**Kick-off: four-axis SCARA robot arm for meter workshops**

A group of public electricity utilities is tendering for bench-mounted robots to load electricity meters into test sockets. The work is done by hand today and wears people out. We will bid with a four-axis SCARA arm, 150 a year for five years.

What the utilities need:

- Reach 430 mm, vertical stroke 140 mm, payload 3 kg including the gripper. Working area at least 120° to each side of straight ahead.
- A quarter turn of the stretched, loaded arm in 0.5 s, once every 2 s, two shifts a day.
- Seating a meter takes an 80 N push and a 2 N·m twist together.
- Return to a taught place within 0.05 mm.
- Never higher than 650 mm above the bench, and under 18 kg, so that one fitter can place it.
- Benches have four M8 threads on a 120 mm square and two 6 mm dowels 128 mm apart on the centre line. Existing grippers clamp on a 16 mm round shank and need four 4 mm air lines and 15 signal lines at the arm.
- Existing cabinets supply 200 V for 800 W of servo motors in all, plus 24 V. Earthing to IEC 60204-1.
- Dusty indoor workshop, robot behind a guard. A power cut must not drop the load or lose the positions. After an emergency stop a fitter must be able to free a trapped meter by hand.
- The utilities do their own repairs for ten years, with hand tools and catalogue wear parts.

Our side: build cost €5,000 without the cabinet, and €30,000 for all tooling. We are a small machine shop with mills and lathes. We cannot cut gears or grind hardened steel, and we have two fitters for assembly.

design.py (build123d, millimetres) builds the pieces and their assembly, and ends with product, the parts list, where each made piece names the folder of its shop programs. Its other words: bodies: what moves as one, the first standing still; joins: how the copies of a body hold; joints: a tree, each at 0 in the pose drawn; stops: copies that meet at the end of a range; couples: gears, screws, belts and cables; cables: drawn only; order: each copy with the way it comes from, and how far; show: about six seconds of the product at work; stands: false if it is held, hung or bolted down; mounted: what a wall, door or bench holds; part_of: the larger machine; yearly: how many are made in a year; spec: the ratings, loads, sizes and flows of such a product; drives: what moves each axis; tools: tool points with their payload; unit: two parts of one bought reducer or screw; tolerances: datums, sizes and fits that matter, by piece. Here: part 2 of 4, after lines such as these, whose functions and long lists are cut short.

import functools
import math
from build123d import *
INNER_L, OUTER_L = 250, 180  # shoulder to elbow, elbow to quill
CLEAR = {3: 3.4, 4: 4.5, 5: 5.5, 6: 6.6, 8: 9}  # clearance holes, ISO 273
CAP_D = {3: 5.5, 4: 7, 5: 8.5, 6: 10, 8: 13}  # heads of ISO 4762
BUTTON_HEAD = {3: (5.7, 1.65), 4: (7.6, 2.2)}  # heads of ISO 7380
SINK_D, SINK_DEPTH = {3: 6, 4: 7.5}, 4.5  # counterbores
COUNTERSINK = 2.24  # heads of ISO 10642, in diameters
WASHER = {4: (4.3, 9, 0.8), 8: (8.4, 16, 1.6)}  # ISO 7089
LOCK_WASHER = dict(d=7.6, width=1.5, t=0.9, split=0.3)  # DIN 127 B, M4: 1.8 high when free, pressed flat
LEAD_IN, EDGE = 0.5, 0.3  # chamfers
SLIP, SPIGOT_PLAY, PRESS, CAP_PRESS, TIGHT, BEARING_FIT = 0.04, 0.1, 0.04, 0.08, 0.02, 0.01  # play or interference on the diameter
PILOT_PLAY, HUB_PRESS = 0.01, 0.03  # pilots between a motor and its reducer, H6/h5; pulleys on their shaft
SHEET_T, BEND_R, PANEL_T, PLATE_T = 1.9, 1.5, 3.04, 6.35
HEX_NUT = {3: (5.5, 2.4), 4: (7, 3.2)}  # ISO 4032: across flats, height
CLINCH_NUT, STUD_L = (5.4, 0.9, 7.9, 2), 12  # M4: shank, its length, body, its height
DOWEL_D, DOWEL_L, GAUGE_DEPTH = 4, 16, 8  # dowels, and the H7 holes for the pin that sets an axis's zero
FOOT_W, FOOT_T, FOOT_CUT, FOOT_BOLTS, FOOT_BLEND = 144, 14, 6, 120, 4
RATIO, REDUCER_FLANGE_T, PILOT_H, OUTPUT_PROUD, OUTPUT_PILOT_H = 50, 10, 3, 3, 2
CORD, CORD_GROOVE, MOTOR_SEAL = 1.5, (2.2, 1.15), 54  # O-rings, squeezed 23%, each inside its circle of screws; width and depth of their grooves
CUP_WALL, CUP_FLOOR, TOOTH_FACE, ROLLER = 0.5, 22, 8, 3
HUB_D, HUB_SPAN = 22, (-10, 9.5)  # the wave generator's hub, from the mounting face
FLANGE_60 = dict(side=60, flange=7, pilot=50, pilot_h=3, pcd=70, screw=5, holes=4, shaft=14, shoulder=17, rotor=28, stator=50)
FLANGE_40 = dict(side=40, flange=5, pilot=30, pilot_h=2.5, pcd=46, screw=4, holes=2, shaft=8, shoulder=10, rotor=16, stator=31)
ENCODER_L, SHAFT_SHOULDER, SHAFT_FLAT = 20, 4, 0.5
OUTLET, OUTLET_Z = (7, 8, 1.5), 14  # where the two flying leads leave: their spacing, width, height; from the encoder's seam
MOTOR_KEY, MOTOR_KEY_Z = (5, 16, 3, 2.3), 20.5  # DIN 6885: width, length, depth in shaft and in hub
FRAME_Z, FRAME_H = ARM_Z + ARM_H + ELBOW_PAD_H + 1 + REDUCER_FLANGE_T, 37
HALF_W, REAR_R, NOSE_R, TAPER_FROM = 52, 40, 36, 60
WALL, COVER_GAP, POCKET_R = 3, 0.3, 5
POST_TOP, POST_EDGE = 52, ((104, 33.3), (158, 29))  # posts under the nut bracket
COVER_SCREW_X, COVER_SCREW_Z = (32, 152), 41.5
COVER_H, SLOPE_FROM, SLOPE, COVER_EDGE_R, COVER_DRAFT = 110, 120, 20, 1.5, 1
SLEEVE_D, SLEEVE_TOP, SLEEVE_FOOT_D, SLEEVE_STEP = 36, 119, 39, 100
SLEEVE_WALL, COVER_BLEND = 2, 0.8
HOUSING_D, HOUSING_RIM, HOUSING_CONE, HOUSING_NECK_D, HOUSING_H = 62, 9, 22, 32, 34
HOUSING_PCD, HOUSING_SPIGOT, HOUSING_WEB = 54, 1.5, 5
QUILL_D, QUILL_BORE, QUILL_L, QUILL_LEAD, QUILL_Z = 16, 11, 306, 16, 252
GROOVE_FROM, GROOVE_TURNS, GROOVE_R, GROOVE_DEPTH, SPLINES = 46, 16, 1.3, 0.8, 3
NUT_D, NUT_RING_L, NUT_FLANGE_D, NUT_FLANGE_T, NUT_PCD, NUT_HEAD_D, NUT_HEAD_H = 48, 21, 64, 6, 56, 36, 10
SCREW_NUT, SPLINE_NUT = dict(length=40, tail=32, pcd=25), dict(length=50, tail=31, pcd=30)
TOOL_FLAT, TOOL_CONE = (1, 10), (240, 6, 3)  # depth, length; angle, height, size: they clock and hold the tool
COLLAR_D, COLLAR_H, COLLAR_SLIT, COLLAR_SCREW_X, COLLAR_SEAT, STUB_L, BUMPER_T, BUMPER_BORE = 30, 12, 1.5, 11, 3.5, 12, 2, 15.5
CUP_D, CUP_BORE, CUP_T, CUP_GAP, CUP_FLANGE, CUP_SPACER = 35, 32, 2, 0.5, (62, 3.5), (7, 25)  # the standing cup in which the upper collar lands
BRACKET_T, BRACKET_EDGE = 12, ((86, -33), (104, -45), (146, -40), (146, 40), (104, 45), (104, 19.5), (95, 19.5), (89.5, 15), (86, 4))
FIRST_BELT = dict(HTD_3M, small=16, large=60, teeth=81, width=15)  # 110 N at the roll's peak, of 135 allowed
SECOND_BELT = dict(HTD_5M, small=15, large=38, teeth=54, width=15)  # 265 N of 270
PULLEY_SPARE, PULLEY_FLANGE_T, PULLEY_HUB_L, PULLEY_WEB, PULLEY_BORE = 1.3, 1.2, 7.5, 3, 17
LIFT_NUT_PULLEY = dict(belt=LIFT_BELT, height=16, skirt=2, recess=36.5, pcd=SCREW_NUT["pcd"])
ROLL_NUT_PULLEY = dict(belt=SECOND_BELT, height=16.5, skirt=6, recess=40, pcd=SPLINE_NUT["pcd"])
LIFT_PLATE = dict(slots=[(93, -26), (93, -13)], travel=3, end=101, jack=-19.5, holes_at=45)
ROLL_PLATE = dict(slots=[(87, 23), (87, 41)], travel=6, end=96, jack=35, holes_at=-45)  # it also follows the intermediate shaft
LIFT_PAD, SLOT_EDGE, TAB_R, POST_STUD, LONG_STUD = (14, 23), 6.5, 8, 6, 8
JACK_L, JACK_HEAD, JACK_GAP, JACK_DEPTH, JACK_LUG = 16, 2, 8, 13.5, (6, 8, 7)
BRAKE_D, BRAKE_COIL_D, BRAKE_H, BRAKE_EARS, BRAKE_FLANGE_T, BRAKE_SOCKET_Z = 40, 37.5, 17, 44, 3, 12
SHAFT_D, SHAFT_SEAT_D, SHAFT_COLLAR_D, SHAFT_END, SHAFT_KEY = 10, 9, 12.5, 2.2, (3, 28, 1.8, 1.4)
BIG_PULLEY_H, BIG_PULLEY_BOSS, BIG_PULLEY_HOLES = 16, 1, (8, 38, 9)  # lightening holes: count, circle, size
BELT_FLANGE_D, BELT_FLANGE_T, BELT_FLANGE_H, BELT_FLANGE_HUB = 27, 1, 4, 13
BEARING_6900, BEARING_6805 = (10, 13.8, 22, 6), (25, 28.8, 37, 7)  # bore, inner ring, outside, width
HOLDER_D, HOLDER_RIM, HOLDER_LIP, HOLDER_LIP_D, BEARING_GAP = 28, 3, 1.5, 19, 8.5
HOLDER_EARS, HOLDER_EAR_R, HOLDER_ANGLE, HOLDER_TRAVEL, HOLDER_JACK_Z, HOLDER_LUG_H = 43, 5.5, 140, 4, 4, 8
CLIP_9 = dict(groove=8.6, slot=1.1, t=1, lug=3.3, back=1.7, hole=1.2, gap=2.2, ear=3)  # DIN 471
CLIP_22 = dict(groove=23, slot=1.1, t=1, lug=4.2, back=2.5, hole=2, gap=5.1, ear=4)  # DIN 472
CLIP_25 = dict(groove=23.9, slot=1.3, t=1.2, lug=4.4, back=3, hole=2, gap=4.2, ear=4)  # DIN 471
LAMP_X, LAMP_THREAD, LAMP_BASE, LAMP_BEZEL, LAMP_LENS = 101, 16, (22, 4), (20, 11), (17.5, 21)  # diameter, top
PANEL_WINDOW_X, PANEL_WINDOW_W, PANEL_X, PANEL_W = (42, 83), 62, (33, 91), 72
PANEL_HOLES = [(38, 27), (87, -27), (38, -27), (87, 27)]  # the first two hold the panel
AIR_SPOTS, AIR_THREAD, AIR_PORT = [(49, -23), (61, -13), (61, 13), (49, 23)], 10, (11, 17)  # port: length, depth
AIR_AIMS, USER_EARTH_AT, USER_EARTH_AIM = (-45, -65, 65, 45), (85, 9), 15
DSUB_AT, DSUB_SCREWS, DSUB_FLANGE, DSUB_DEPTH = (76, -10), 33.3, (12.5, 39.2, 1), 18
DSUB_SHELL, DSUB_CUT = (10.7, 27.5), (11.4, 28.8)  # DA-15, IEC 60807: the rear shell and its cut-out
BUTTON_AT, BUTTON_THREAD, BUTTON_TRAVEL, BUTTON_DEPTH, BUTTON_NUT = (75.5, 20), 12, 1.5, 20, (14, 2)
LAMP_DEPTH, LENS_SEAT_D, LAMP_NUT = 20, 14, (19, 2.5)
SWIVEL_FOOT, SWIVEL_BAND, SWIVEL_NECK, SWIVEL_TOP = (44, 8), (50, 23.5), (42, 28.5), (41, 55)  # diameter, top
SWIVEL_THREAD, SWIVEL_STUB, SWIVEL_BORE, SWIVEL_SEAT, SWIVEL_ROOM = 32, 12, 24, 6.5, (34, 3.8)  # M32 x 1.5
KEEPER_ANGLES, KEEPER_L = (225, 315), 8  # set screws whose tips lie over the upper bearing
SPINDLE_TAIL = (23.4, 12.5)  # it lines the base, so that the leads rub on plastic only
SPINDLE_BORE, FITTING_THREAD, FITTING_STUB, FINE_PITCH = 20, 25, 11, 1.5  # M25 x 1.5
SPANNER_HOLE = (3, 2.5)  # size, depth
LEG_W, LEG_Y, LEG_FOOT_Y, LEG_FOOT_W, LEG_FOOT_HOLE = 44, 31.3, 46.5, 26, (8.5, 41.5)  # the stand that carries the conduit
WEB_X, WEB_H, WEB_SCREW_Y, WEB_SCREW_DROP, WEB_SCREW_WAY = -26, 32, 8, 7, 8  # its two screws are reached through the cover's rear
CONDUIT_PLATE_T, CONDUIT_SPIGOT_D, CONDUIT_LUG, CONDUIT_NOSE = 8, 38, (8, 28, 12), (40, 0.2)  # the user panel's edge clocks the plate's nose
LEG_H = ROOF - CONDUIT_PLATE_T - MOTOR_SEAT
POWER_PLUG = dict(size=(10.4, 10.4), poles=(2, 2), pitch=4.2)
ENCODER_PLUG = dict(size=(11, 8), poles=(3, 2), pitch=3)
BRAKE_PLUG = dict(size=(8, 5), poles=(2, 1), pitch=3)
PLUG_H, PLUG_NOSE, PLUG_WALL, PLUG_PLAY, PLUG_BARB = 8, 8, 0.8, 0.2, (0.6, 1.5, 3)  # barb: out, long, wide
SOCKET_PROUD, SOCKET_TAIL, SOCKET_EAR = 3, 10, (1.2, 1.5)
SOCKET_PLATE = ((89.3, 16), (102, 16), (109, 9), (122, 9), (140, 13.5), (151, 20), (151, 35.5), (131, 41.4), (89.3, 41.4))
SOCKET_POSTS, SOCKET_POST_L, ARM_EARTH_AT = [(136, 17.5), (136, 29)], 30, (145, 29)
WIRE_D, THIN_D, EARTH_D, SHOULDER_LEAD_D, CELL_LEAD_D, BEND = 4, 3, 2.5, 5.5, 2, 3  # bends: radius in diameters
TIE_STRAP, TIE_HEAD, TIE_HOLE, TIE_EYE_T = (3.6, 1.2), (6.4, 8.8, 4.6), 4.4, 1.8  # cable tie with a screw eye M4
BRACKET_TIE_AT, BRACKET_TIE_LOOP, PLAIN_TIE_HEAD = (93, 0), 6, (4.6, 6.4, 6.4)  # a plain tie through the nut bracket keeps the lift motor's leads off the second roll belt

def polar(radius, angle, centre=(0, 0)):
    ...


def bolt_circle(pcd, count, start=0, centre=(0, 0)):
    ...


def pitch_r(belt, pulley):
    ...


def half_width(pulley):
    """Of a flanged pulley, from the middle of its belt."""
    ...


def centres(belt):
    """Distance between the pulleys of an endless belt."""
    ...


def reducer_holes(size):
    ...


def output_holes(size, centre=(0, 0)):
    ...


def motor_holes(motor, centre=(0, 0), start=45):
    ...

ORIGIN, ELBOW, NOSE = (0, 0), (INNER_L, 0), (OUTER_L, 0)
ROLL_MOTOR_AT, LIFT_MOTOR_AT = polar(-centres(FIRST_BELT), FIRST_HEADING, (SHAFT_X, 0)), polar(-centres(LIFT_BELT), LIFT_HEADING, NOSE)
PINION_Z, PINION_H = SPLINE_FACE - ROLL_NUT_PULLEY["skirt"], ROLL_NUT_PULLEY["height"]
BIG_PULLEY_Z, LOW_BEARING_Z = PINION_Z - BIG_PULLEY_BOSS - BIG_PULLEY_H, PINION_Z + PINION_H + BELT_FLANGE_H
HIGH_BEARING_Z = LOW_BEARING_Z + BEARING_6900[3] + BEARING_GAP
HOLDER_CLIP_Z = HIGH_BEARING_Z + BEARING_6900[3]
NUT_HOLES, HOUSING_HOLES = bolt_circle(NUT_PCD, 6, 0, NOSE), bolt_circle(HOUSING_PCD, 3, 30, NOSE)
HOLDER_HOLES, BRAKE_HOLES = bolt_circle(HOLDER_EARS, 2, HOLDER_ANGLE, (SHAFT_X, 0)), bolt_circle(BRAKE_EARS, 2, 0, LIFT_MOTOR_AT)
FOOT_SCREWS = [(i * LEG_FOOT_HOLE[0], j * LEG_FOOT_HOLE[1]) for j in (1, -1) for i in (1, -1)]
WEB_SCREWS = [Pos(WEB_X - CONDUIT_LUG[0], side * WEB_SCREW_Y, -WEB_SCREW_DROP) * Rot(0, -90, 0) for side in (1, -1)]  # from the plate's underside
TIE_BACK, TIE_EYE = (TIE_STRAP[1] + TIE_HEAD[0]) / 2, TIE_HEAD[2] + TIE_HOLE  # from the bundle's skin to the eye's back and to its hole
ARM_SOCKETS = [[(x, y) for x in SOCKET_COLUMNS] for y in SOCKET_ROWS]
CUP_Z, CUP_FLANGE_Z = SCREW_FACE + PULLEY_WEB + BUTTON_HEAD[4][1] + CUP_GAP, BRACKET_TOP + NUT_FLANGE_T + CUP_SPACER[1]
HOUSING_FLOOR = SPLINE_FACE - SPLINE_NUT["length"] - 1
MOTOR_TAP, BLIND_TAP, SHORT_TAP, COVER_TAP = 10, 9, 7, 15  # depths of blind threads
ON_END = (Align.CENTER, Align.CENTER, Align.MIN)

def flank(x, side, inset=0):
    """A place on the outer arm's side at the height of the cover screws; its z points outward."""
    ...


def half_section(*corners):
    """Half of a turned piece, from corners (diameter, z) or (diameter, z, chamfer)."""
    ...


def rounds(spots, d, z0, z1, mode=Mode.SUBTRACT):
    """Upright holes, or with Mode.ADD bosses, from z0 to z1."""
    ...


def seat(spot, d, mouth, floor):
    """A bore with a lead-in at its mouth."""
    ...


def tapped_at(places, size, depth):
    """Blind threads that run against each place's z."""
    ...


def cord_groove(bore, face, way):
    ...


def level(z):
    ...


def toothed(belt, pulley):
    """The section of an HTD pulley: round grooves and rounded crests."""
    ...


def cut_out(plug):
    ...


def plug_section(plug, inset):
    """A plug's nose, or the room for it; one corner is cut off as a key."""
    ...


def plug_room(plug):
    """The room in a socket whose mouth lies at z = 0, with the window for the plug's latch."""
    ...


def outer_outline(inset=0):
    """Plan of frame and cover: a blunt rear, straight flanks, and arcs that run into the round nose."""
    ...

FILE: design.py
def make_stop_cup():
    """It hangs in the lift pulley without touching it, so that the bumper lands on a face that stands still."""
    under, (flange, thick) = CUP_FLANGE_Z - CUP_Z, CUP_FLANGE
    with BuildPart() as cup:
        revolve(half_section((PULLEY_BORE, 0), (CUP_D, 0, EDGE), (CUP_D, under), (flange, under, EDGE), (flange, under + thick, EDGE), (CUP_BORE, under + thick, LEAD_IN), (CUP_BORE, CUP_T), (PULLEY_BORE, CUP_T)), Axis.Z)
        with BuildSketch(level(under)):  # the screw holes open to the rim
            with PolarLocations(NUT_PCD / 2 + CLEAR[4] / 2, 3, 60):
                SlotCenterToCenter(CLEAR[4], CLEAR[4])
        extrude(amount=thick, mode=Mode.SUBTRACT)
    return cup.part


def socket_plate_outline():
    with BuildSketch() as plate:
        Polygon(*SOCKET_PLATE, align=None)
        fillet(plate.vertices(), 2)
        for spots, plug in zip(ARM_SOCKETS, (POWER_PLUG, ENCODER_PLUG)):
            with Locations(*spots):
                Rectangle(*cut_out(plug), mode=Mode.SUBTRACT)
        with Locations(*SOCKET_POSTS):
            Circle(CLEAR[4] / 2, mode=Mode.SUBTRACT)
    return plate.sketch


def make_socket_plate():
    with BuildPart() as plate:
        extrude(socket_plate_outline(), amount=SHEET_T)
        rounds([ARM_EARTH_AT], 4, 0, SHEET_T)
    return plate.part


def make_quill_housing():
    spigot, tail_room = NUT_D - SLIP, SPLINE_NUT["tail"] + 1.5
    with BuildPart() as housing:
        revolve(half_section((spigot, HOUSING_SPIGOT, LEAD_IN), (spigot, 0), (HOUSING_D, 0), (HOUSING_D, -HOUSING_RIM), (HOUSING_NECK_D, -HOUSING_CONE), (HOUSING_NECK_D, -HOUSING_H, LEAD_IN),
                             (QUILL_D + 1, -HOUSING_H, EDGE), (QUILL_D + 1, HOUSING_FLOOR), (tail_room, HOUSING_FLOOR), (tail_room, HOUSING_SPIGOT, LEAD_IN)), Axis.Z)
        holes = [(x - OUTER_L, y) for x, y in HOUSING_HOLES]
        rounds(holes, CLEAR[3], -HOUSING_H, 0)
        rounds(holes, SINK_D[3], -HOUSING_H, -HOUSING_WEB)
    return housing.part


def motor_plate_outline(centre, size):
    """A plate for a 40 flange, with a slotted tab toward the quill."""
    half, ys = FLANGE_40["side"] / 2, [y for _, y in size["slots"]]
    with BuildSketch() as plate:
        with Locations(centre):
            RectangleRounded(2 * half + 1, 2 * half + 1, 5)
            if size is LIFT_PLATE:
                SlotCenterToCenter(BRAKE_EARS, 8)
        with Locations((centre[0], sum(ys) / 2)):
            RectangleRounded(size["end"] - centre[0], max(ys) - min(ys) + 2 * SLOT_EDGE, TAB_R, align=(Align.MIN, Align.CENTER))
        with Locations(centre):
            Circle(FLANGE_40["pilot"] / 2 + 0.2, mode=Mode.SUBTRACT)
        with Locations(*size["slots"]):
            SlotCenterToCenter(size["travel"], CLEAR[4], mode=Mode.SUBTRACT)
    return plate.sketch


def jack_place(size):
    return Pos(size["end"], size["jack"], PLATE_T / 2) * Rot(0, 90, 0)


def make_lift_motor_plate():
    with BuildPart() as plate:
        extrude(motor_plate_outline(LIFT_MOTOR_AT, LIFT_PLATE), amount=PLATE_T)
        rounds(motor_holes(FLANGE_40, LIFT_MOTOR_AT, LIFT_PLATE["holes_at"]), 4, 0, PLATE_T)
        rounds(BRAKE_HOLES, 3, 0, PLATE_T)
        tapped_at([jack_place(LIFT_PLATE)], 3, JACK_DEPTH)
    return plate.part


def make_roll_motor_plate():
    with BuildPart() as plate:
        extrude(motor_plate_outline(ROLL_MOTOR_AT, ROLL_PLATE), amount=PLATE_T)
        rounds(motor_holes(FLANGE_40, ROLL_MOTOR_AT, ROLL_PLATE["holes_at"]), 4, 0, PLATE_T)
        tapped_at([jack_place(ROLL_PLATE)], 3, JACK_DEPTH)
    return plate.part


def nut_pulley(size):
    """A length of pulley bar that is centred on a nut's head and screwed to its face, at z = 0."""
    low, high = -size["skirt"], size["height"] - size["skirt"]
    with BuildPart() as pulley:
        extrude(level(low) * toothed(size["belt"], "large"), amount=size["height"], dir=(0, 0, 1))
        revolve(half_section((0, low), (NUT_HEAD_D + 2 * EDGE, low), (NUT_HEAD_D, low + EDGE), (NUT_HEAD_D, 0), (PULLEY_BORE, 0), (PULLEY_BORE, PULLEY_WEB), (size["recess"], PULLEY_WEB),
                             (size["recess"], high - EDGE), (size["recess"] + 2 * EDGE, high), (0, high)), Axis.Z, mode=Mode.SUBTRACT)
        rounds(bolt_circle(size["pcd"], 6), CLEAR[4], 0, PULLEY_WEB)
    return pulley.part


def make_lift_nut_pulley():
    return nut_pulley(LIFT_NUT_PULLEY)


def make_roll_nut_pulley():
    return nut_pulley(ROLL_NUT_PULLEY)


def keyed_bore(height):
    """It is pressed onto the intermediate shaft, top first."""
    seat(ORIGIN, SHAFT_SEAT_D, height, 0)
    Box(SHAFT_SEAT_D / 2 + SHAFT_KEY[3], SHAFT_KEY[0], height, align=(Align.MIN, Align.CENTER, Align.MIN), mode=Mode.SUBTRACT)


def make_intermediate_pulley():
    (count, circle, hole), top = BIG_PULLEY_HOLES, BIG_PULLEY_H + BIG_PULLEY_BOSS
    with BuildPart() as pulley:
        extrude(toothed(FIRST_BELT, "large"), amount=BIG_PULLEY_H, dir=(0, 0, 1))
        rounds([ORIGIN], BELT_FLANGE_D, 0, top, Mode.ADD)  # the second belt's lower flange
        keyed_bore(top)
        rounds(bolt_circle(circle, count), hole, 0, BIG_PULLEY_H)
    return pulley.part


def make_intermediate_pinion():
    with BuildPart() as pinion:
        extrude(toothed(SECOND_BELT, "small"), amount=PINION_H, dir=(0, 0, 1))
        keyed_bore(PINION_H)
    return pinion.part


SHAFT_GROOVE, SHAFT_KEY_Z = BIG_PULLEY_Z - CLIP_9["slot"], (BIG_PULLEY_Z + PINION_Z + PINION_H) / 2


def make_intermediate_shaft():
    """Heights are the frame's. Each bearing is pressed on from its own end, by its inner ring."""
    hubs, journal, low = SHAFT_SEAT_D + HUB_PRESS, SHAFT_D + BEARING_FIT, BIG_PULLEY_Z - SHAFT_END
    collar = (LOW_BEARING_Z + BEARING_6900[3], HIGH_BEARING_Z)
    with BuildPart() as shaft:
        revolve(half_section((0, low), (hubs, low, EDGE), (hubs, LOW_BEARING_Z), (journal, LOW_BEARING_Z + LEAD_IN), (journal, collar[0]), (SHAFT_COLLAR_D, collar[0]), (SHAFT_COLLAR_D, collar[1]),
                             (journal, collar[1]), (journal, HOLDER_CLIP_Z, LEAD_IN), (0, HOLDER_CLIP_Z)), Axis.Z)
        revolve(half_section((CLIP_9["groove"], SHAFT_GROOVE), (SHAFT_D, SHAFT_GROOVE), (SHAFT_D, BIG_PULLEY_Z), (CLIP_9["groove"], BIG_PULLEY_Z)), Axis.Z, mode=Mode.SUBTRACT)
        with BuildSketch(Plane.YZ.offset(SHAFT_SEAT_D / 2 - SHAFT_KEY[2])):
            with Locations((0, SHAFT_KEY_Z)):
                SlotOverall(SHAFT_KEY[1], SHAFT_KEY[0], rotation=90)
        extrude(amount=SHAFT_KEY[0], mode=Mode.SUBTRACT)
    return shaft.part


def make_belt_flange():
    bore = SHAFT_SEAT_D + 0.1
    with BuildPart() as flange:
        revolve(half_section((bore, 0), (BELT_FLANGE_D, 0, EDGE), (BELT_FLANGE_D, BELT_FLANGE_T), (BELT_FLANGE_HUB, BELT_FLANGE_T), (BELT_FLANGE_HUB, BELT_FLANGE_H, EDGE), (bore, BELT_FLANGE_H)), Axis.Z)
    return flange.part


def make_shaft_holder():
    """Its ears lie under the nut bracket, at z = 0; the bearings slide in from above."""
    floor, groove, bore = LOW_BEARING_Z - POST_TOP, HOLDER_CLIP_Z - POST_TOP, BEARING_6900[2] + BEARING_FIT
    low, top = floor - HOLDER_LIP, groove + HOLDER_RIM
    with BuildPart() as holder:
        with BuildSketch():
            Circle(HOLDER_D / 2 + 2)
            with Locations(*bolt_circle(HOLDER_EARS, 2)):
                Circle(HOLDER_EAR_R)
            make_hull()
        extrude(amount=-low, dir=(0, 0, -1))
        revolve(half_section((0, 0), (HOLDER_D, 0), (HOLDER_D, top, LEAD_IN), (0, top)), Axis.Z)
        seat(ORIGIN, bore, top, floor)
        rounds([ORIGIN], CLIP_22["groove"], groove, groove + CLIP_22["slot"])
        rounds([ORIGIN], HOLDER_LIP_D, low, floor)
        rounds(bolt_circle(HOLDER_EARS, 2), 4, low, 0)
    return holder.part


def make_bearing_spacer():
    outside = BEARING_6900[2] - 0.2
    with BuildPart() as spacer:
        revolve(half_section((HOLDER_LIP_D, 0), (outside, 0, EDGE), (outside, BEARING_GAP, EDGE), (HOLDER_LIP_D, BEARING_GAP)), Axis.Z)
    return spacer.part


COLLAR_SCREW = Pos(COLLAR_SCREW_X, COLLAR_SEAT, COLLAR_H / 2) * Rot(-90, 0, 0)
COLLAR_SET_AT = 90
COLLAR_SET = Rot(0, 0, COLLAR_SET_AT) * Pos(QUILL_D / 2, 0, COLLAR_H / 2) * Rot(0, 90, 0)


def make_stop_collar():
    with BuildPart() as collar:
        revolve(half_section((QUILL_D, 0, LEAD_IN), (COLLAR_D, 0, LEAD_IN), (COLLAR_D, COLLAR_H, LEAD_IN), (QUILL_D, COLLAR_H, LEAD_IN)), Axis.Z)
        Box(COLLAR_D, COLLAR_SLIT, COLLAR_H, align=(Align.MIN, Align.CENTER, Align.MIN), mode=Mode.SUBTRACT)
        with Locations(COLLAR_SCREW):
            Cylinder(SINK_D[3] / 2, COLLAR_D, align=ON_END, mode=Mode.SUBTRACT)
            Box(SINK_D[3], SINK_D[3], COLLAR_D, align=(Align.MIN, Align.CENTER, Align.MIN), mode=Mode.SUBTRACT)
            Cylinder(CLEAR[3] / 2, 2 * COLLAR_SEAT, mode=Mode.SUBTRACT)
            Cylinder(3 / 2, 2 * COLLAR_D, mode=Mode.SUBTRACT)
        with Locations(COLLAR_SET * Pos(0, 0, -1)):
            Cylinder(4 / 2, COLLAR_D, align=ON_END, mode=Mode.SUBTRACT)
    return collar.part


def make_bumper():
    with BuildPart() as bumper:
        with BuildSketch():
            Circle(COLLAR_D / 2)
            Circle(BUMPER_BORE / 2, mode=Mode.SUBTRACT)  # it hugs the quill
        extrude(amount=BUMPER_T)
    return bumper.part


def cover_body(inset):
    """The cover's outside, or the room in it."""
    top, far = COVER_H - inset, OUTER_L + 2 * NOSE_R
    ridge = SLOPE_FROM - inset * math.tan(math.radians(SLOPE / 2))
    with BuildPart() as body:
        extrude(outer_outline(inset), amount=top, taper=COVER_DRAFT)
        with BuildSketch(Plane.XZ):
            Polygon((ridge, top), (far, top - (far - ridge) * math.tan(math.radians(SLOPE))), (far, top), align=None)
        extrude(amount=2 * HALF_W, both=True, mode=Mode.SUBTRACT)
        fillet([e for face in body.faces().filter_by(lambda f: f.normal_at().Z > 0.5) for e in face.edges() if abs(e.center().X - ridge) > 0.01], COVER_BLEND if inset else COVER_EDGE_R)
    return body.part


SLEEVE_ROOT = COVER_H - (OUTER_L + NOSE_R - SLOPE_FROM) * math.tan(math.radians(SLOPE))


def drafted(d, fall):
    """The diameter so far below the one given."""
    return d + 2 * fall * math.tan(math.radians(COVER_DRAFT))


def sleeve(inset):
    """The stepped sleeve round the quill, or the room in it."""
    root, step, foot, neck = SLEEVE_ROOT - WALL, SLEEVE_STEP - inset / 2, SLEEVE_FOOT_D - 2 * inset, SLEEVE_D - 2 * inset
    rim = (neck, SLEEVE_TOP) if inset else (neck, SLEEVE_TOP, LEAD_IN)
    return Pos(*NOSE) * Solid.revolve(half_section((0, root), (drafted(foot, step - root), root), (foot, step - 1), (drafted(neck, SLEEVE_TOP - step), step + 0.5), rim, (0, SLEEVE_TOP)), 360, Axis.Z)


def cover_block():
    """The cover's outside with the quill's sleeve."""
    with BuildPart() as block:
        add(cover_body(0))
        add(sleeve(0))
        slope = block.faces().filter_by(GeomType.PLANE).filter_by(lambda f: 0.5 < f.normal_at().Z < 0.99)[0]
        fillet(slope.inner_wires()[0].edges(), COVER_BLEND)
    return block.part


def cover_room():
    """The room in the cover with the openings in its roof."""
    with BuildPart() as room:
        add(cover_body(WALL))
        add(sleeve(SLEEVE_WALL))
        with BuildSketch(level(COVER_H)):
            with Locations((sum(PANEL_WINDOW_X) / 2, 0)):
                RectangleRounded(PANEL_WINDOW_X[1] - PANEL_WINDOW_X[0], PANEL_WINDOW_W, 3)
            with Locations(*PANEL_HOLES):
                Circle(CLEAR[3] / 2)
            with Locations((LAMP_X, 0)):
                Circle(LAMP_THREAD / 2 + 0.25)
            Circle((CONDUIT_SPIGOT_D + COVER_GAP) / 2)
        extrude(amount=-WALL)
    return room.part


def cover_screw_places():
    return [Pos(0, 0, -FRAME_H) * flank(x, side, drafted(0, COVER_SCREW_Z - FRAME_H) / 2) for x in COVER_SCREW_X for side in (1, -1)]


def web_screw_ways():
    """On the cover's rear face."""
    z = COVER_H - WALL - CONDUIT_PLATE_T - WEB_SCREW_DROP
    return [Pos(drafted(0, z) / 2 - REAR_R, side * WEB_SCREW_Y, z) * Rot(0, -90, 0) for side in (1, -1)]


def make_cover():
    with BuildPart() as cover:
        add(cover_block())
        add(cover_room(), mode=Mode.SUBTRACT)
        with Locations(*cover_screw_places()):
            Cylinder(CLEAR[3] / 2, 4 * WALL, mode=Mode.SUBTRACT)
        with Locations(*web_screw_ways()):
            Cylinder(WEB_SCREW_WAY / 2, 4 * WALL, mode=Mode.SUBTRACT)
    return cover.part


def user_panel_outline():
    with BuildSketch() as panel:
        with Locations((sum(PANEL_X) / 2, 0)):
            RectangleRounded(PANEL_X[1] - PANEL_X[0], PANEL_W, 3)
        with Locations(*AIR_SPOTS):
            Circle(AIR_THREAD / 2 + 0.2, mode=Mode.SUBTRACT)
        with Locations(BUTTON_AT):
            Circle(BUTTON_THREAD / 2 + 0.1, mode=Mode.SUBTRACT)
        with Locations(DSUB_AT):
            RectangleRounded(*DSUB_CUT, 2, mode=Mode.SUBTRACT)
    return panel.sketch


def make_user_panel():
    with BuildPart() as panel:
        extrude(user_panel_outline(), amount=PANEL_T)
        rounds(PANEL_HOLES + bolt_circle(DSUB_SCREWS, 2, 90, DSUB_AT), 3, 0, PANEL_T)
        rounds([USER_EARTH_AT], 4, 0, PANEL_T)
    return panel.part


LEG_FOOT_TAPER = LEG_Y + SHEET_T + BEND_R + 1


def make_conduit_stand():
    """Two legs beside the elbow motor, joined behind and above it by a web."""
    outside, corner = LEG_Y + SHEET_T, BEND_R + SHEET_T
    with BuildPart() as stand:
        with BuildSketch(Plane.YZ) as section:
            Polygon((LEG_FOOT_Y, 0), (LEG_FOOT_Y, SHEET_T), (outside, SHEET_T), (outside, LEG_H), (LEG_Y, LEG_H), (LEG_Y, 0), align=None)
            for spot, radius in (((outside, SHEET_T), BEND_R), ((LEG_Y, 0), corner)):
                fillet(section.vertices().sort_by_distance(spot)[0], radius)
        extrude(amount=LEG_W / 2, both=True)
        with BuildSketch():  # the foot's corners clear the frame's wall
            Polygon((LEG_W / 2, LEG_FOOT_TAPER), (LEG_W / 2, LEG_FOOT_Y), (LEG_FOOT_W / 2, LEG_FOOT_Y), align=None)
            mirror(about=Plane.YZ)
        extrude(amount=SHEET_T, both=True, mode=Mode.SUBTRACT)
        mirror(about=Plane.XZ)
        with BuildSketch(level(LEG_H)):
            RectangleRounded(-2 * WEB_X, 2 * outside, corner)
            RectangleRounded(-2 * (WEB_X + SHEET_T), 2 * LEG_Y, BEND_R, mode=Mode.SUBTRACT)
            with Locations((-LEG_W / 2, 0)):
                Rectangle(LEG_W, 2 * LEG_FOOT_Y, align=(Align.MAX, Align.CENTER), mode=Mode.INTERSECT)
        extrude(amount=-WEB_H)
        rounds(FOOT_SCREWS, CLEAR[4], 0, SHEET_T)
        with Locations(*[Pos(0, 0, LEG_H) * place for place in WEB_SCREWS]):
            Cylinder(CLINCH_NUT[0] / 2, 2 * (CONDUIT_LUG[0] + SHEET_T), mode=Mode.SUBTRACT)
    return stand.part


def conduit_plate_outline():
    side = [(PANEL_X[0] - CONDUIT_NOSE[1], CONDUIT_NOSE[0] / 2), (LEG_W / 2, LEG_Y + SHEET_T), (WEB_X, LEG_Y + SHEET_T), (WEB_X - CONDUIT_LUG[0], CONDUIT_LUG[1] / 2)]
    with BuildSketch() as outline:
        Polygon(*side, *[(x, -y) for x, y in side[::-1]], align=None)
    return outline.sketch


def make_conduit_plate():
    """It lies on the stand and is screwed to its web; the swivel seats on its spigot, which passes through the cover."""
    with BuildPart() as plate:
        extrude(conduit_plate_outline(), amount=CONDUIT_PLATE_T)
        with BuildSketch():
            add(conduit_plate_outline())
            with Locations((WEB_X, 0)):
                Rectangle(LEG_W, 2 * LEG_FOOT_Y, align=(Align.MAX, Align.CENTER), mode=Mode.INTERSECT)
        extrude(amount=-CONDUIT_LUG[2])
        revolve(half_section((0, 0), (CONDUIT_SPIGOT_D, 0), (CONDUIT_SPIGOT_D, CONDUIT_PLATE_T + WALL, EDGE), (0, CONDUIT_PLATE_T + WALL)), Axis.Z)
        rounds([ORIGIN], SWIVEL_THREAD, 0, CONDUIT_PLATE_T + WALL)
        with Locations(*WEB_SCREWS):
            Cylinder(CLEAR[4] / 2, 2 * CONDUIT_LUG[0], mode=Mode.SUBTRACT)
    return plate.part


SWIVEL_RELIEF = (SWIVEL_THREAD - 2.4, 3)  # diameter, width
SPANNER_PLACES = [Rot(0, 0, angle) * Pos(SWIVEL_FOOT[0] / 2, 0, SWIVEL_FOOT[1] / 2) * Rot(0, 90, 0) for angle in (90, 270)]
KEEPERS = [Rot(0, 0, angle) * Pos(SWIVEL_BAND[0] / 2, 0, SWIVEL_SEAT + 2 * BEARING_6805[3] + 3 / 2) * Rot(0, 90, 0) for angle in KEEPER_ANGLES]


def make_swivel_base():
    (relief, width), bore, room, floor = SWIVEL_RELIEF, BEARING_6805[2] - TIGHT, SWIVEL_ROOM[0], SWIVEL_SEAT - SWIVEL_ROOM[1]
    with BuildPart() as base:
        revolve(half_section((SWIVEL_BORE, -SWIVEL_STUB, LEAD_IN), (SWIVEL_THREAD, -SWIVEL_STUB, 1), (SWIVEL_THREAD, -width), (relief, -width), (relief, 0), (SWIVEL_FOOT[0], 0, EDGE), SWIVEL_FOOT,
                             (SWIVEL_BAND[0], SWIVEL_FOOT[1], 1), SWIVEL_BAND, SWIVEL_NECK, (bore, SWIVEL_NECK[1], LEAD_IN), (bore, SWIVEL_SEAT), (room, SWIVEL_SEAT),
                             (room, floor), (SWIVEL_BORE, floor, LEAD_IN)), Axis.Z)
        with Locations(*KEEPERS):
            Cylinder(3 / 2, 2 * KEEPER_L, mode=Mode.SUBTRACT)
        with Locations(*SPANNER_PLACES):
            Cylinder(SPANNER_HOLE[0] / 2, 2 * SPANNER_HOLE[1], mode=Mode.SUBTRACT)
    return base.part


SPINDLE_GROOVE, SPINDLE_ROOM = SWIVEL_SEAT - CLIP_25["slot"], FITTING_STUB + 5
SPINDLE_TAP = FITTING_STUB + 1


def make_swivel_spindle():
    journal, shoulder, head, top = BEARING_6805[0] + PRESS, SWIVEL_SEAT + 2 * BEARING_6805[3], SWIVEL_NECK[1] + 0.5, SWIVEL_TOP[1]
    core, (tail, tail_l), end = FITTING_THREAD - FINE_PITCH, SPINDLE_TAIL, SPINDLE_GROOVE - 3
    with BuildPart() as spindle:
        revolve(half_section((SPINDLE_BORE, -tail_l, 1), (tail, -tail_l, EDGE), (tail, end), (journal, end + 1), (journal, SPINDLE_GROOVE), (CLIP_25["groove"], SPINDLE_GROOVE), (CLIP_25["groove"], SWIVEL_SEAT),
                             (journal, SWIVEL_SEAT), (journal, shoulder), (BEARING_6805[1] - 0.8, shoulder), (BEARING_6805[1] - 0.8, head), (SWIVEL_TOP[0], head, EDGE), (*SWIVEL_TOP, 1),
                             (FITTING_THREAD, top), (FITTING_THREAD, top - SPINDLE_TAP), (core, top - SPINDLE_TAP), (core, top - SPINDLE_ROOM), (SPINDLE_BORE, top - SPINDLE_ROOM)), Axis.Z)
    return spindle.part


# ---- Bought: reducers, from the mounting face at z = 0 toward the output
def race_z(size):
    return (CUP_FLOOR + 3 + size["length"] - OUTPUT_PROUD) / 2


def roller_track(size, reach):
    return half_section((size["race"], race_z(size) - reach), (size["race"] + 2 * reach, race_z(size)), (size["race"], race_z(size) + reach), (size["race"] - 2 * reach, race_z(size)))


def make_circular_spline(size):
    teeth, pilot, inner = size["teeth_d"] + 0.1, size["pilot"] - PILOT_PLAY, TOOTH_FACE - PILOT_H
    with BuildPart() as spline:
        revolve(half_section((teeth, -PILOT_H), (pilot, -PILOT_H, LEAD_IN), (pilot, 0), (size["flange"], 0, LEAD_IN), (size["flange"], REDUCER_FLANGE_T, LEAD_IN),
                             (teeth + 3, REDUCER_FLANGE_T), (teeth + 3, inner), (teeth, inner)), Axis.Z)
        rounds(reducer_holes(size), size["screw"], 0, REDUCER_FLANGE_T)
        cord_groove(size["seals"][0], 0, 1)
    return spline.part


def make_outer_race(size):
    room, top = size["teeth_d"] + 3, size["length"] - OUTPUT_PROUD
    with BuildPart() as race:
        revolve(half_section((room, REDUCER_FLANGE_T), (size["body"], REDUCER_FLANGE_T), (size["body"], top, LEAD_IN), (size["race"] + 0.1, top), (size["race"] + 0.1, CUP_FLOOR + 2), (room, CUP_FLOOR + 2)), Axis.Z)
        revolve(roller_track(size, ROLLER + 0.05), Axis.Z, mode=Mode.SUBTRACT)
    return race.part


def make_rollers(size):
    with BuildPart() as rollers:  # the full row of crossed rollers as one ring
        revolve(roller_track(size, ROLLER), Axis.Z)
    return rollers.part


def make_output_flange(size):
    low, top, output = CUP_FLOOR + 3, size["length"], size["output"] - SLIP
    with BuildPart() as flange:
        revolve(half_section((size["bore"], low), (size["race"] - 0.1, low), (size["race"] - 0.1, top - OUTPUT_PROUD), (output, top - OUTPUT_PROUD), (output, top, LEAD_IN), (size["bore"], top)), Axis.Z)
        revolve(roller_track(size, ROLLER + 0.05), Axis.Z, mode=Mode.SUBTRACT)
        rounds(output_holes(size), 5, top - MOTOR_TAP, top)
        cord_groove(size["seals"][1], top, -1)
    return flange.part


def make_flexspline(size):
    outside, inside, boss = size["teeth_d"], size["teeth_d"] - 2 * CUP_WALL, size["output_pcd"]
    with BuildPart() as cup:
        revolve(half_section((inside, -PILOT_H), (outside, -PILOT_H), (outside, CUP_FLOOR + CUP_WALL), (boss, CUP_FLOOR + CUP_WALL), (boss, CUP_FLOOR + 3),
                             (size["bore"], CUP_FLOOR + 3), (size["bore"], CUP_FLOOR), (inside, CUP_FLOOR)), Axis.Z)
    return cup.part

def make_wave_generator(size):
    outside, bore, low, high = size["teeth_d"] - 2 * CUP_WALL - 0.1, FLANGE_60["shaft"], 0.5 - PILOT_H, TOOTH_FACE - PILOT_H
    with BuildPart() as generator:  # hub, Oldham coupling, cam and its thin bearing as one
        revolve(half_section((bore, HUB_SPAN[0], LEAD_IN), (HUB_D, HUB_SPAN[0], LEAD_IN), (HUB_D, low), (outside - 8, low), (outside - 8, low + 1.5), (outside - 3, low + 1.5), (outside - 3, low), (outside, low),
                             (outside, high, EDGE), (outside - 3, high), (outside - 3, high - 1.5), (outside - 8, high - 1.5), (outside - 8, high), (HUB_D, high), (HUB_D, HUB_SPAN[1]), (bore, HUB_SPAN[1])), Axis.Z)
        Box(bore / 2 + MOTOR_KEY[3], MOTOR_KEY[0], 4 * HUB_SPAN[1], align=(Align.MIN, Align.CENTER, Align.CENTER), mode=Mode.SUBTRACT)
    return generator.part


def make_o_ring(bore):
    with BuildPart() as ring:
        Torus((bore + CORD) / 2, CORD / 2)
    return ring.part


# ---- Bought: motors, flange at z = 0, shaft along +z, leads at +x
def winding_span(motor):
    return ENCODER_L - motor["length"] + 6, -motor["flange"] - 3


def outlet(motor):
    """The motor's side, where its leads leave along z."""
    return Plane((motor["side"] / 2, 0, ENCODER_L - motor["length"] + OUTLET_Z), x_dir=(0, 1, 0), z_dir=(1, 0, 0))


def motor_section(motor):
    """The square body with its corners cut away for the flange screws."""
    with BuildSketch() as section:
        Rectangle(motor["side"], motor["side"])
        with PolarLocations(motor["pcd"] / 2 + 10, 4, 45):
            SlotCenterToCenter(20, CAP_D[motor["screw"]] + 1.5, mode=Mode.SUBTRACT)
    return section.sketch


def make_motor_case(motor):
    with BuildPart() as case:
        with BuildSketch():
            RectangleRounded(motor["side"], motor["side"], 5)
            with Locations(*motor_holes(motor)):
                Circle(CLEAR[motor["screw"]] / 2, mode=Mode.SUBTRACT)
        extrude(amount=-motor["flange"])
        extrude(level(-motor["flange"]) * motor_section(motor), amount=motor["length"] - ENCODER_L - motor["flange"], dir=(0, 0, -1))
        revolve(half_section((0, 0), (motor["pilot"] - PILOT_PLAY, 0), (motor["pilot"] - PILOT_PLAY, motor["pilot_h"], LEAD_IN), (0, motor["pilot_h"])), Axis.Z)
        rounds([ORIGIN], motor["stator"], *winding_span(motor))
        rounds([ORIGIN], motor["shoulder"] + 0.06, -motor["length"], motor["pilot_h"])
        with BuildSketch(outlet(motor)):
            SlotCenterToCenter(*OUTLET[:2])
        extrude(amount=OUTLET[2])
    return case.part


def make_motor_stator(motor):
    low, high = winding_span(motor)
    with BuildPart() as stator:
        revolve(half_section((motor["rotor"] + 1, low + 5), (motor["rotor"] + 3, low + 5), (motor["rotor"] + 3, low + 1, 1), (motor["stator"] - 3, low + 1, 1), (motor["stator"] - 3, low + 5), (motor["stator"], low + 5),
                             (motor["stator"], high - 5), (motor["stator"] - 3, high - 5), (motor["stator"] - 3, high - 1, 1), (motor["rotor"] + 3, high - 1, 1), (motor["rotor"] + 3, high - 5), (motor["rotor"] + 1, high - 5)), Axis.Z)
    return stator.part


def make_motor_rotor(motor):
    (low, high), shaft, end, disc = winding_span(motor), motor["shaft"] - 0.01, motor["shaft_l"], 10 - motor["length"]
    shoulder = min(SHAFT_SHOULDER, motor["pilot_h"] + 1)
    with BuildPart() as rotor:
        revolve(half_section((0, disc), (motor["rotor"] + 6, disc), (motor["rotor"] + 6, disc + 1), (motor["shoulder"], disc + 1), (motor["shoulder"], low + 5), (motor["rotor"], low + 5), (motor["rotor"], high - 5),
                             (motor["shoulder"], high - 5), (motor["shoulder"], shoulder), (shaft, shoulder), (shaft, end, LEAD_IN), (0, end)), Axis.Z)
        if motor["holes"] == 4:  # keyway and end thread
            with BuildSketch(Plane.YZ.offset(motor["shaft"] / 2 - MOTOR_KEY[2])):
                with Locations((0, MOTOR_KEY_Z)):
                    SlotOverall(MOTOR_KEY[1], MOTOR_KEY[0], rotation=90)
            extrude(amount=MOTOR_KEY[0], mode=Mode.SUBTRACT)
            rounds([ORIGIN], 5, end - 12, end)
        else:  # a flat for the set screw
            with Locations((motor["shaft"] / 2 - SHAFT_FLAT, 0, shoulder + 1)):
                Box(shaft, shaft, end, align=(Align.MIN, Align.CENTER, Align.MIN), mode=Mode.SUBTRACT)
    return rotor.part


def make_motor_encoder(motor):
    with BuildPart() as encoder:
        extrude(level(-motor["length"]) * motor_section(motor), amount=ENCODER_L, dir=(0, 0, 1))
        rounds([ORIGIN], motor["stator"] - 3, 7 - motor["length"], ENCODER_L - motor["length"])
    return encoder.part


def wire_entries(plug, z0, z1):
    across, rows = plug["poles"]
    rounds([((i - (across - 1) / 2) * plug["pitch"], (j - (rows - 1) / 2) * plug["pitch"]) for i in range(across) for j in range(rows)], 0.6 * plug["pitch"], z0, z1)


def make_plug(plug):
    """It bears on its socket's mouth at z = 0; its contacts are left out"""
    (out, long, wide), flank_y = PLUG_BARB, plug["size"][1] / 2 - PLUG_WALL - PLUG_PLAY / 2
    with BuildPart() as housing:
        Box(*plug["size"], PLUG_H, align=ON_END)
        chamfer(housing.faces().sort_by(Axis.Z)[-1].edges(), EDGE)
        extrude(plug_section(plug, PLUG_WALL + PLUG_PLAY / 2), amount=PLUG_PLAY - PLUG_NOSE)
        with BuildSketch(Plane.YZ):
            Polygon((flank_y, -1), (flank_y, -1 - long), (flank_y + out, -1), align=None)
        extrude(amount=wide / 2, both=True)
        wire_entries(plug, PLUG_H - 2, PLUG_H)
    return housing.part


def make_socket(plug):
    """It snaps into a sheet from behind; the sheet's front lies at z = 0."""
    (width, depth), (out, long, wide), end = plug["size"], PLUG_BARB, -SHEET_T - SOCKET_TAIL
    with BuildPart() as housing:
        with Locations((0, 0, end)):
            Box(width, depth, SOCKET_PROUD - end, align=ON_END)
        with Locations((0, 0, -SHEET_T - SOCKET_EAR[1])):
            Box(width + 2 * SOCKET_EAR[0], depth, SOCKET_EAR[1], align=ON_END)
        with BuildSketch(Plane.XZ):
            Polygon((width / 2, 0), (width / 2 + out, 0), (width / 2, long), align=None)
            mirror(about=Plane.YZ)
        extrude(amount=wide / 2, both=True)
        add(Pos(0, 0, SOCKET_PROUD) * plug_room(plug), mode=Mode.SUBTRACT)
        wire_entries(plug, end, end + 2)
    return housing.part


BRAKE_SOCKET = Plane((BRAKE_COIL_D / 2, 0, BRAKE_SOCKET_Z), x_dir=(0, 1, 0), z_dir=(1, 0, 0)).location


def make_brake_body():
    with BuildPart() as body:
        with BuildSketch():
            Circle(BRAKE_D / 2)
            SlotCenterToCenter(BRAKE_EARS, 8)
            with Locations(*bolt_circle(BRAKE_EARS, 2)):
                Circle(CLEAR[3] / 2, mode=Mode.SUBTRACT)
        extrude(amount=BRAKE_FLANGE_T)
        revolve(half_section((0, BRAKE_FLANGE_T), (BRAKE_COIL_D, BRAKE_FLANGE_T), (BRAKE_COIL_D, BRAKE_H, LEAD_IN), (0, BRAKE_H)), Axis.Z)
        rounds([ORIGIN], 14, 0, BRAKE_H)
        rounds([ORIGIN], BRAKE_D - 7, BRAKE_FLANGE_T, BRAKE_FLANGE_T + 3)
        add(BRAKE_SOCKET * plug_room(BRAKE_PLUG), mode=Mode.SUBTRACT)
    return body.part


def make_brake_disc():
    with BuildPart() as disc:
        rounds([ORIGIN], 13, 0.5, 9, Mode.ADD)
        rounds([ORIGIN], BRAKE_D - 8, BRAKE_FLANGE_T + 0.02, BRAKE_FLANGE_T + 2.98, Mode.ADD)
        with BuildSketch():  # its bore has the motor shaft's flat
            Circle(FLANGE_40["shaft"] / 2 + 0.01)
            with Locations((FLANGE_40["shaft"] / 2 - SHAFT_FLAT + 0.01, 0)):
                Rectangle(8, 8, align=(Align.MIN, Align.CENTER), mode=Mode.SUBTRACT)
        extrude(amount=BRAKE_H, mode=Mode.SUBTRACT)
    return disc.part


# ---- Bought: ball screw spline; a nut's pulley face lies at z = 0
def spline_tracks(radius):
    with BuildSketch() as tracks:
        with PolarLocations(QUILL_D / 2 + GROOVE_R - GROOVE_DEPTH, SPLINES, 60):
            Circle(radius)
    return tracks.sketch


def make_quill():
    track = QUILL_D / 2 + GROOVE_R - GROOVE_DEPTH
    turn = Solid.sweep(Face(Wire.make_circle(GROOVE_R, Plane((track, 0, 0), z_dir=(0, 1, 0)))), Wire([Edge.make_helix(QUILL_LEAD, QUILL_LEAD, track)]), is_frenet=True)
    with BuildPart() as quill:
        revolve(Rot(0, 0, 180) * half_section((QUILL_BORE, 0, EDGE), (QUILL_D - 0.02, 0, LEAD_IN), (QUILL_D - 0.02, QUILL_L, LEAD_IN), (QUILL_BORE, QUILL_L, EDGE)), Axis.Z)
        for k in range(GROOVE_TURNS):
            add(Pos(0, 0, GROOVE_FROM + k * QUILL_LEAD) * turn, mode=Mode.SUBTRACT)
        extrude(spline_tracks(GROOVE_R - 0.3), amount=QUILL_L, mode=Mode.SUBTRACT)
        with Locations((QUILL_D / 2 - TOOL_FLAT[0], 0)):  # the flat also gives the roll's zero
            Box(QUILL_D, QUILL_D, TOOL_FLAT[1], align=(Align.MIN, Align.CENTER, Align.MIN), mode=Mode.SUBTRACT)
        with Locations(Rot(0, 0, TOOL_CONE[0]) * Pos(QUILL_D / 2, 0, TOOL_CONE[1]) * Rot(0, -90, 0)):
            Cone(TOOL_CONE[2] / 2, 0, TOOL_CONE[2] / 2, align=ON_END, mode=Mode.SUBTRACT)
    return quill.part


def nut_race(reach):
    """The two ball rows of a nut's support bearing, as a rib on the nut."""
    low, high = -NUT_HEAD_H - NUT_RING_L + 4, -NUT_HEAD_H - 4
    return half_section((0, low - reach), (NUT_HEAD_D + 2 * reach, low - reach), (NUT_HEAD_D + 6 + 2 * reach, low + 3), (NUT_HEAD_D + 6 + 2 * reach, high - 3), (NUT_HEAD_D + 2 * reach, high + reach), (0, high + reach))


def make_nut(size):
    head, ring_end = NUT_HEAD_D - SLIP, -NUT_HEAD_H - NUT_RING_L
    with BuildPart() as nut:
        revolve(half_section((0, 0), (head, 0, EDGE), (head, ring_end), (size["tail"], ring_end), (size["tail"], -size["length"], LEAD_IN), (0, -size["length"])), Axis.Z)
        revolve(nut_race(0), Axis.Z)
        rounds([ORIGIN], QUILL_D + 0.04, -size["length"], 0)
        if size is SPLINE_NUT:  # the ball rows that run in the quill's straight grooves
            extrude(spline_tracks(GROOVE_R - 0.33), amount=-size["length"])
        rounds(bolt_circle(size["pcd"], 6), 4, -SHORT_TAP, 0)
    return nut.part


def make_nut_ring():
    top, under, body = -NUT_HEAD_H, -NUT_HEAD_H - NUT_FLANGE_T, NUT_D - SLIP
    with BuildPart() as ring:
        revolve(half_section((NUT_HEAD_D + 0.04, top), (NUT_FLANGE_D, top, LEAD_IN), (NUT_FLANGE_D, under), (body, under), (body, top - NUT_RING_L, LEAD_IN), (NUT_HEAD_D + 0.04, top - NUT_RING_L)), Axis.Z)
        revolve(nut_race(0.04), Axis.Z, mode=Mode.SUBTRACT)
        rounds(bolt_circle(NUT_PCD, 6), CLEAR[4], under, top)
    return ring.part


# ---- Bought: belts, pulleys, bearings
def make_belt(belt, turned=0):
    """The small pulley turns about the origin; the large one lies along +x, turned by so many degrees."""
    small, large, span = pitch_r(belt, "small"), pitch_r(belt, "large"), centres(belt)
    touch = math.pi / 2 + math.asin((large - small) / span)
    free, length, ahead = span * math.sin(touch), belt["teeth"] * belt["pitch"], large * math.radians(turned)

    def spot(s, h):  # s along the pitch line from the far side of the large pulley, h outside it
        s = (s + length / 2) % length - length / 2
        past = abs(s) - large * touch
        if past < free:
            x, y = polar(large + h, math.degrees(min(abs(s) / large, touch)), (span, 0))
            x, y = x - max(past, 0) * math.sin(touch), y + max(past, 0) * math.cos(touch)
        else:
            x, y = polar(small + h, math.degrees(touch + (past - free) / small))
        return x, y * math.copysign(1, s)

    tooth, back = [(-u, deep) for u, deep in belt["tooth"][::-1]] + list(belt["tooth"]), belt["back"]
    near, far = polar(small + back, math.degrees(touch)), polar(large + back, math.degrees(touch), (span, 0))
    with BuildPart() as part:
        with BuildSketch(level(-belt["width"] / 2)):
            with BuildLine():
                Line(near, far)
                ThreePointArc(far, (span + large + back, 0), (far[0], -far[1]))
                Line((far[0], -far[1]), (near[0], -near[1]))
                ThreePointArc((near[0], -near[1]), (-small - back, 0), near)
            make_face()
            Polygon(*[spot(ahead + k * belt["pitch"] + u, -belt["land"] - deep) for k in range(belt["teeth"]) for u, deep in tooth], align=None, mode=Mode.SUBTRACT)
        extrude(amount=belt["width"], dir=(0, 0, 1))
    return part.part


def pulley_sets(size):
    """Two set screws in the hub, one of them on the shaft's flat."""
    return [Rot(0, 0, angle) * Pos(FLANGE_40["shaft"] / 2 - flat, 0, half_width(size) + PULLEY_HUB_L / 2) * Rot(0, 90, 0) for angle, flat in ((0, SHAFT_FLAT), (90, 0))]


def make_motor_pulley(size):
    """The middle of the teeth lies at z = 0, the hub above."""
    half = half_width(size)
    with BuildPart() as pulley:
        extrude(toothed(size["belt"], "small"), amount=half, both=True)
        for side in (1, -1):
            rounds([ORIGIN], size["flange"], side * (half - PULLEY_FLANGE_T), side * half, Mode.ADD)
        revolve(half_section((0, half), (size["hub"], half), (size["hub"], half + PULLEY_HUB_L, EDGE), (0, half + PULLEY_HUB_L)), Axis.Z)
        rounds([ORIGIN], FLANGE_40["shaft"], -half, half + PULLEY_HUB_L)
        with Locations(*[place * Pos(0, 0, -1) for place in pulley_sets(size)]):
            Cylinder(size["screw"] / 2, size["hub"], align=ON_END, mode=Mode.SUBTRACT)
    return pulley.part


def make_bearing_ring(bearing, inner):
    bore, step, outside, width = bearing
    with BuildPart() as ring:
        revolve(half_section((bore, 0, EDGE), (step, 0), (step, width), (bore, width, EDGE)) if inner else
                half_section((step + 0.1, 0.3), (outside - 4, 0.3), (outside - 4, 0), (outside, 0, EDGE), (outside, width, EDGE), (outside - 4, width), (outside - 4, width - 0.3), (step + 0.1, width - 0.3)), Axis.Z)
    return ring.part


def make_circlip(clip):
    inner, across = clip["groove"] / 2, (clip["gap"] + clip["ear"]) / 2
    down = math.sqrt((inner + clip["lug"] - clip["hole"]) ** 2 - across**2)
    with BuildPart() as ring:
        with BuildSketch():
            with Locations((0, 0.2 * clip["back"])):
                Circle(inner + 0.8 * clip["back"])
            with Locations((-across, -0.6 * inner), (across, -0.6 * inner)):
                Rectangle(clip["ear"], inner + clip["lug"], align=(Align.CENTER, Align.MAX))
            Circle(inner + clip["lug"], mode=Mode.INTERSECT)
            Circle(inner, mode=Mode.SUBTRACT)
            Rectangle(clip["gap"], inner + 2 * clip["lug"], align=(Align.CENTER, Align.MAX), mode=Mode.SUBTRACT)
            with Locations((-across, -down), (across, -down)):
                Circle(clip["hole"] / 2, mode=Mode.SUBTRACT)
        extrude(amount=clip["t"])
    return ring.part


def make_bore_circlip(clip):
    outer, across = clip["groove"] / 2, (clip["gap"] + clip["ear"]) / 2
    down = math.sqrt((outer - clip["lug"] + clip["hole"]) ** 2 - across**2)
    with BuildPart() as ring:
        with BuildSketch():
            Circle(outer)
            with Locations((0, -0.2 * clip["back"])):
                Circle(outer - 0.8 * clip["back"], mode=Mode.SUBTRACT)
            with Locations((-across, -down), (across, -down)):
                Circle(clip["ear"] / 2)
                Circle(clip["hole"] / 2, mode=Mode.SUBTRACT)
            Circle(outer, mode=Mode.INTERSECT)
            Rectangle(clip["gap"] + 0.2, 2 * outer, align=(Align.CENTER, Align.MAX), mode=Mode.SUBTRACT)
        extrude(amount=clip["t"])
    return ring.part


def make_key(key):
    with BuildPart() as part:
        with BuildSketch(Plane.YZ):
            SlotOverall(key[1], key[0], rotation=90)
        extrude(amount=key[0])
    return part.part


# ---- Bought: fasteners; a screw bears on z = 0 and points to -z
def hex_socket(across, top, depth):
    with BuildSketch() as socket:
        RegularPolygon(across / 2, 6, major_radius=False)
    extrude(level(top) * socket.sketch, amount=depth, dir=(0, 0, -1), mode=Mode.SUBTRACT)


def hexagon(across, z0, z1):
    with BuildSketch() as section:
        RegularPolygon(across / 2, 6, major_radius=False)
    extrude(level(z0) * section.sketch, amount=z1 - z0, dir=(0, 0, 1))


def shank(size, length):
    return [(size, 0), (size, -length, 0.12 * size), (0, -length)]


@functools.cache
def make_cap_screw(size, length):
    with BuildPart() as screw:
        revolve(half_section((0, size), (CAP_D[size], size, 0.1 * size), (CAP_D[size], 0), *shank(size, length)), Axis.Z)
        hex_socket({3: 2.5, 4: 3, 5: 4, 6: 5, 8: 6}[size], size, 0.55 * size)
    return screw.part


def make_foot_bolt():
    with BuildPart() as bolt:
        add(make_cap_screw(8, FOOT_T + WASHER[8][2]))  # its thread in the bench is left out
    return bolt.part


@functools.cache
def make_button_screw(size, length):
    d, high = BUTTON_HEAD[size]
    with BuildPart() as screw:
        revolve(half_section((0, high), (0.5 * d, high), (0.75 * d, 0.72 * high), (0.91 * d, 0.4 * high), (d, 0.15 * high), (d, 0), *shank(size, length)), Axis.Z)
        hex_socket({3: 2, 4: 2.5}[size], high, 0.65 * high)
    return screw.part


def make_countersunk_screw(size, length):
    with BuildPart() as screw:
        revolve(half_section((0, 0), (COUNTERSINK * size, 0), (size, -0.62 * size), *shank(size, length)[1:]), Axis.Z)
        hex_socket(2, 0, 1.2)
    return screw.part


def make_hex_bolt(size, length):
    with BuildPart() as bolt:
        revolve(half_section((0, 0), *shank(size, length)), Axis.Z)
        hexagon(HEX_NUT[size][0], 0, JACK_HEAD)
    return bolt.part


def make_set_screw(size, length):
    with BuildPart() as screw:
        revolve(half_section((0, 0), *shank(size, length)), Axis.Z)
        hex_socket(size / 2, 0, 1.6)
    return screw.part


def make_washer(size):
    with BuildPart() as washer:
        rounds([ORIGIN], WASHER[size][1], 0, WASHER[size][2], Mode.ADD)
        rounds([ORIGIN], WASHER[size][0], 0, WASHER[size][2])
    return washer.part


def make_lock_washer():
    with BuildPart() as washer:
        with BuildSketch():
            Circle(LOCK_WASHER["d"] / 2)
            Circle(LOCK_WASHER["d"] / 2 - LOCK_WASHER["width"], mode=Mode.SUBTRACT)
            Rectangle(LOCK_WASHER["d"], LOCK_WASHER["split"], align=(Align.MIN, Align.CENTER), mode=Mode.SUBTRACT)
        extrude(amount=LOCK_WASHER["t"])
    return washer.part


def make_dowel():
    with BuildPart() as dowel:
        revolve(half_section((0, 0), (DOWEL_D, 0, 0.4), (DOWEL_D, DOWEL_L, 0.4), (0, DOWEL_L)), Axis.Z)
    return dowel.part


def make_post(size, across, length, stud):
    with BuildPart() as post:
        hexagon(across, 0, length)
        revolve(half_section((0, 0), *shank(size, stud)), Axis.Z)
        rounds([ORIGIN], size, length - BLIND_TAP, length)
    return post.part


def make_sleeve(bore, d, length):
    with BuildPart() as tube:
        rounds([ORIGIN], d, 0, length, Mode.ADD)
        rounds([ORIGIN], bore, 0, length)
    return tube.part


def make_lock_nut(thread, across, high):
    with BuildPart() as nut:
        hexagon(across, 0, high)
        rounds([ORIGIN], thread, 0, high)
    return nut.part


def make_clinch_nut():
    shank_d, shank_l, body_d, body_h = CLINCH_NUT
    with BuildPart() as nut:
        revolve(half_section((4, -shank_l), (shank_d, -shank_l), (shank_d, 0), (body_d, 0), (body_d, body_h), (4, body_h)), Axis.Z)
    return nut.part


def make_earth_stud():
    with BuildPart() as stud:
        revolve(half_section((0, 0), (4, 0), (4, STUD_L, LEAD_IN), (0, STUD_L)), Axis.Z)
    return stud.part


def make_cable_tie(bundle_d):
    """The bundle runs along y; the eye's back looks to -x, and its hole lies toward -z."""
    r, (width, thick) = bundle_d / 2, TIE_STRAP
    with BuildPart() as tie:
        with Locations((-r - thick / 2, 0, -r - TIE_HEAD[2] / 2)):
            Box(*TIE_HEAD)
            fillet(tie.edges().filter_by(Axis.Z), TIE_HEAD[0] / 5)
            fillet(tie.faces().sort_by(Axis.Z)[0].edges(), thick / 3)
            Box(2 * thick, width + 0.6, TIE_HEAD[2], mode=Mode.SUBTRACT)
            Box(thick, width, TIE_HEAD[2])  # the tail, cut flush
        with BuildSketch(Plane.XZ):
            Circle(r + thick)
            Rectangle(r + thick, r + thick, align=(Align.MAX, Align.MAX))
            Circle(r, mode=Mode.SUBTRACT)
            Rectangle(r, r, align=(Align.MAX, Align.MAX), mode=Mode.SUBTRACT)
        extrude(amount=width / 2, both=True)
        with BuildSketch(Plane((-r - TIE_BACK, 0, -r - TIE_EYE), (0, 1, 0), (1, 0, 0))):
            Circle(TIE_HOLE)
            with Locations((0, TIE_HOLE / 2 + 0.5)):
                Rectangle(1.4 * TIE_HOLE, TIE_HOLE + 1)
            Circle(TIE_HOLE / 2, mode=Mode.SUBTRACT)
        extrude(amount=TIE_EYE_T)
    return tie.part


def make_bracket_tie():
    """It runs through the nut bracket and round its rear edge, and draws two leads, one under the other, against its underside."""
    (width, thick), rear = TIE_STRAP, BRACKET_EDGE[0][0]
    with BuildPart() as tie:
        with BuildSketch(Plane.XZ) as loop:
            with Locations((rear, BRACKET_T)):
                Rectangle(BRACKET_TIE_LOOP, BRACKET_T + 2 * WIRE_D, align=(Align.MIN, Align.MAX))
            inside = fillet(loop.vertices().group_by(Axis.Y)[0], WIRE_D / 2)
            offset(amount=thick)
            add(inside, mode=Mode.SUBTRACT)
        extrude(amount=width / 2, both=True)
        with Locations((rear, 0, BRACKET_T / 2)):
            Box(*PLAIN_TIE_HEAD, align=(Align.MAX, Align.CENTER, Align.CENTER))
    return tie.part


# ---- Bought: fittings; the panel's front lies at z = 0
def make_lamp():
    with BuildPart() as lamp:
        revolve(half_section((0, LAMP_BASE[1]), (LENS_SEAT_D, LAMP_BASE[1]), (LENS_SEAT_D, LAMP_BEZEL[1]), (*LAMP_BEZEL, 0.6), (LAMP_BEZEL[0], LAMP_BASE[1]), (*LAMP_BASE, 0.6), (LAMP_BASE[0], 0), (LAMP_THREAD, 0), (LAMP_THREAD, -10),
                             (LAMP_THREAD - 3, -10), (LAMP_THREAD - 3, -LAMP_DEPTH), (0, -LAMP_DEPTH)), Axis.Z)
    return lamp.part


def make_lamp_lens():
    with BuildPart() as lens:
        revolve(half_section((0, LAMP_BASE[1] + 2), (LENS_SEAT_D + PRESS, LAMP_BASE[1] + 2), (LENS_SEAT_D + PRESS, LAMP_BEZEL[1]), (LAMP_LENS[0], LAMP_BEZEL[1]), (LAMP_LENS[0] - 4, LAMP_LENS[1]), (0, LAMP_LENS[1])), Axis.Z)
        fillet(lens.edges().filter_by(GeomType.CIRCLE).sort_by(Axis.Z)[-1], 5)
    return lens.part


def make_air_fitting():
    reach, depth = AIR_PORT
    with BuildPart() as fitting:
        revolve(half_section((0, 11.5), (10, 11.5, EDGE), (10, 10), (7, 10), (7, 9), (9, 9, EDGE), (9, 5), (AIR_THREAD, 5), (AIR_THREAD, -PANEL_T), (9, -PANEL_T), (9, -depth - 4.5, 1.5), (0, -depth - 4.5)), Axis.Z)
        hexagon(12, -PANEL_T - 4, -PANEL_T)
        with Locations(Pos(0, 0, -depth) * Rot(0, -90, 0)):
            Cylinder(4, reach, align=ON_END)
            Cylinder(WIRE_D / 2 + 0.1, reach, align=ON_END, mode=Mode.SUBTRACT)
        rounds([ORIGIN], WIRE_D + 0.1, -depth - 1, 11.5)
    return fitting.part


def make_user_socket():
    with BuildPart() as socket:
        with BuildSketch():
            RectangleRounded(*DSUB_FLANGE[:2], 1)
            with Locations(*bolt_circle(DSUB_SCREWS, 2, 90)):
                Circle(3.1 / 2, mode=Mode.SUBTRACT)
        extrude(amount=DSUB_FLANGE[2])
        with BuildSketch() as shell:
            Trapezoid(24.7, 7.9, 80, rotation=90)
            fillet(shell.vertices(), 2)
        extrude(amount=6)
        with BuildSketch():
            RectangleRounded(*DSUB_SHELL, 2)
        extrude(amount=-DSUB_DEPTH)
        rounds([(x, 2.74 * (k - (count - 1) / 2)) for x, count in ((1.42, 8), (-1.42, 7)) for k in range(count)], 1.1, 2, 6)
    return socket.part
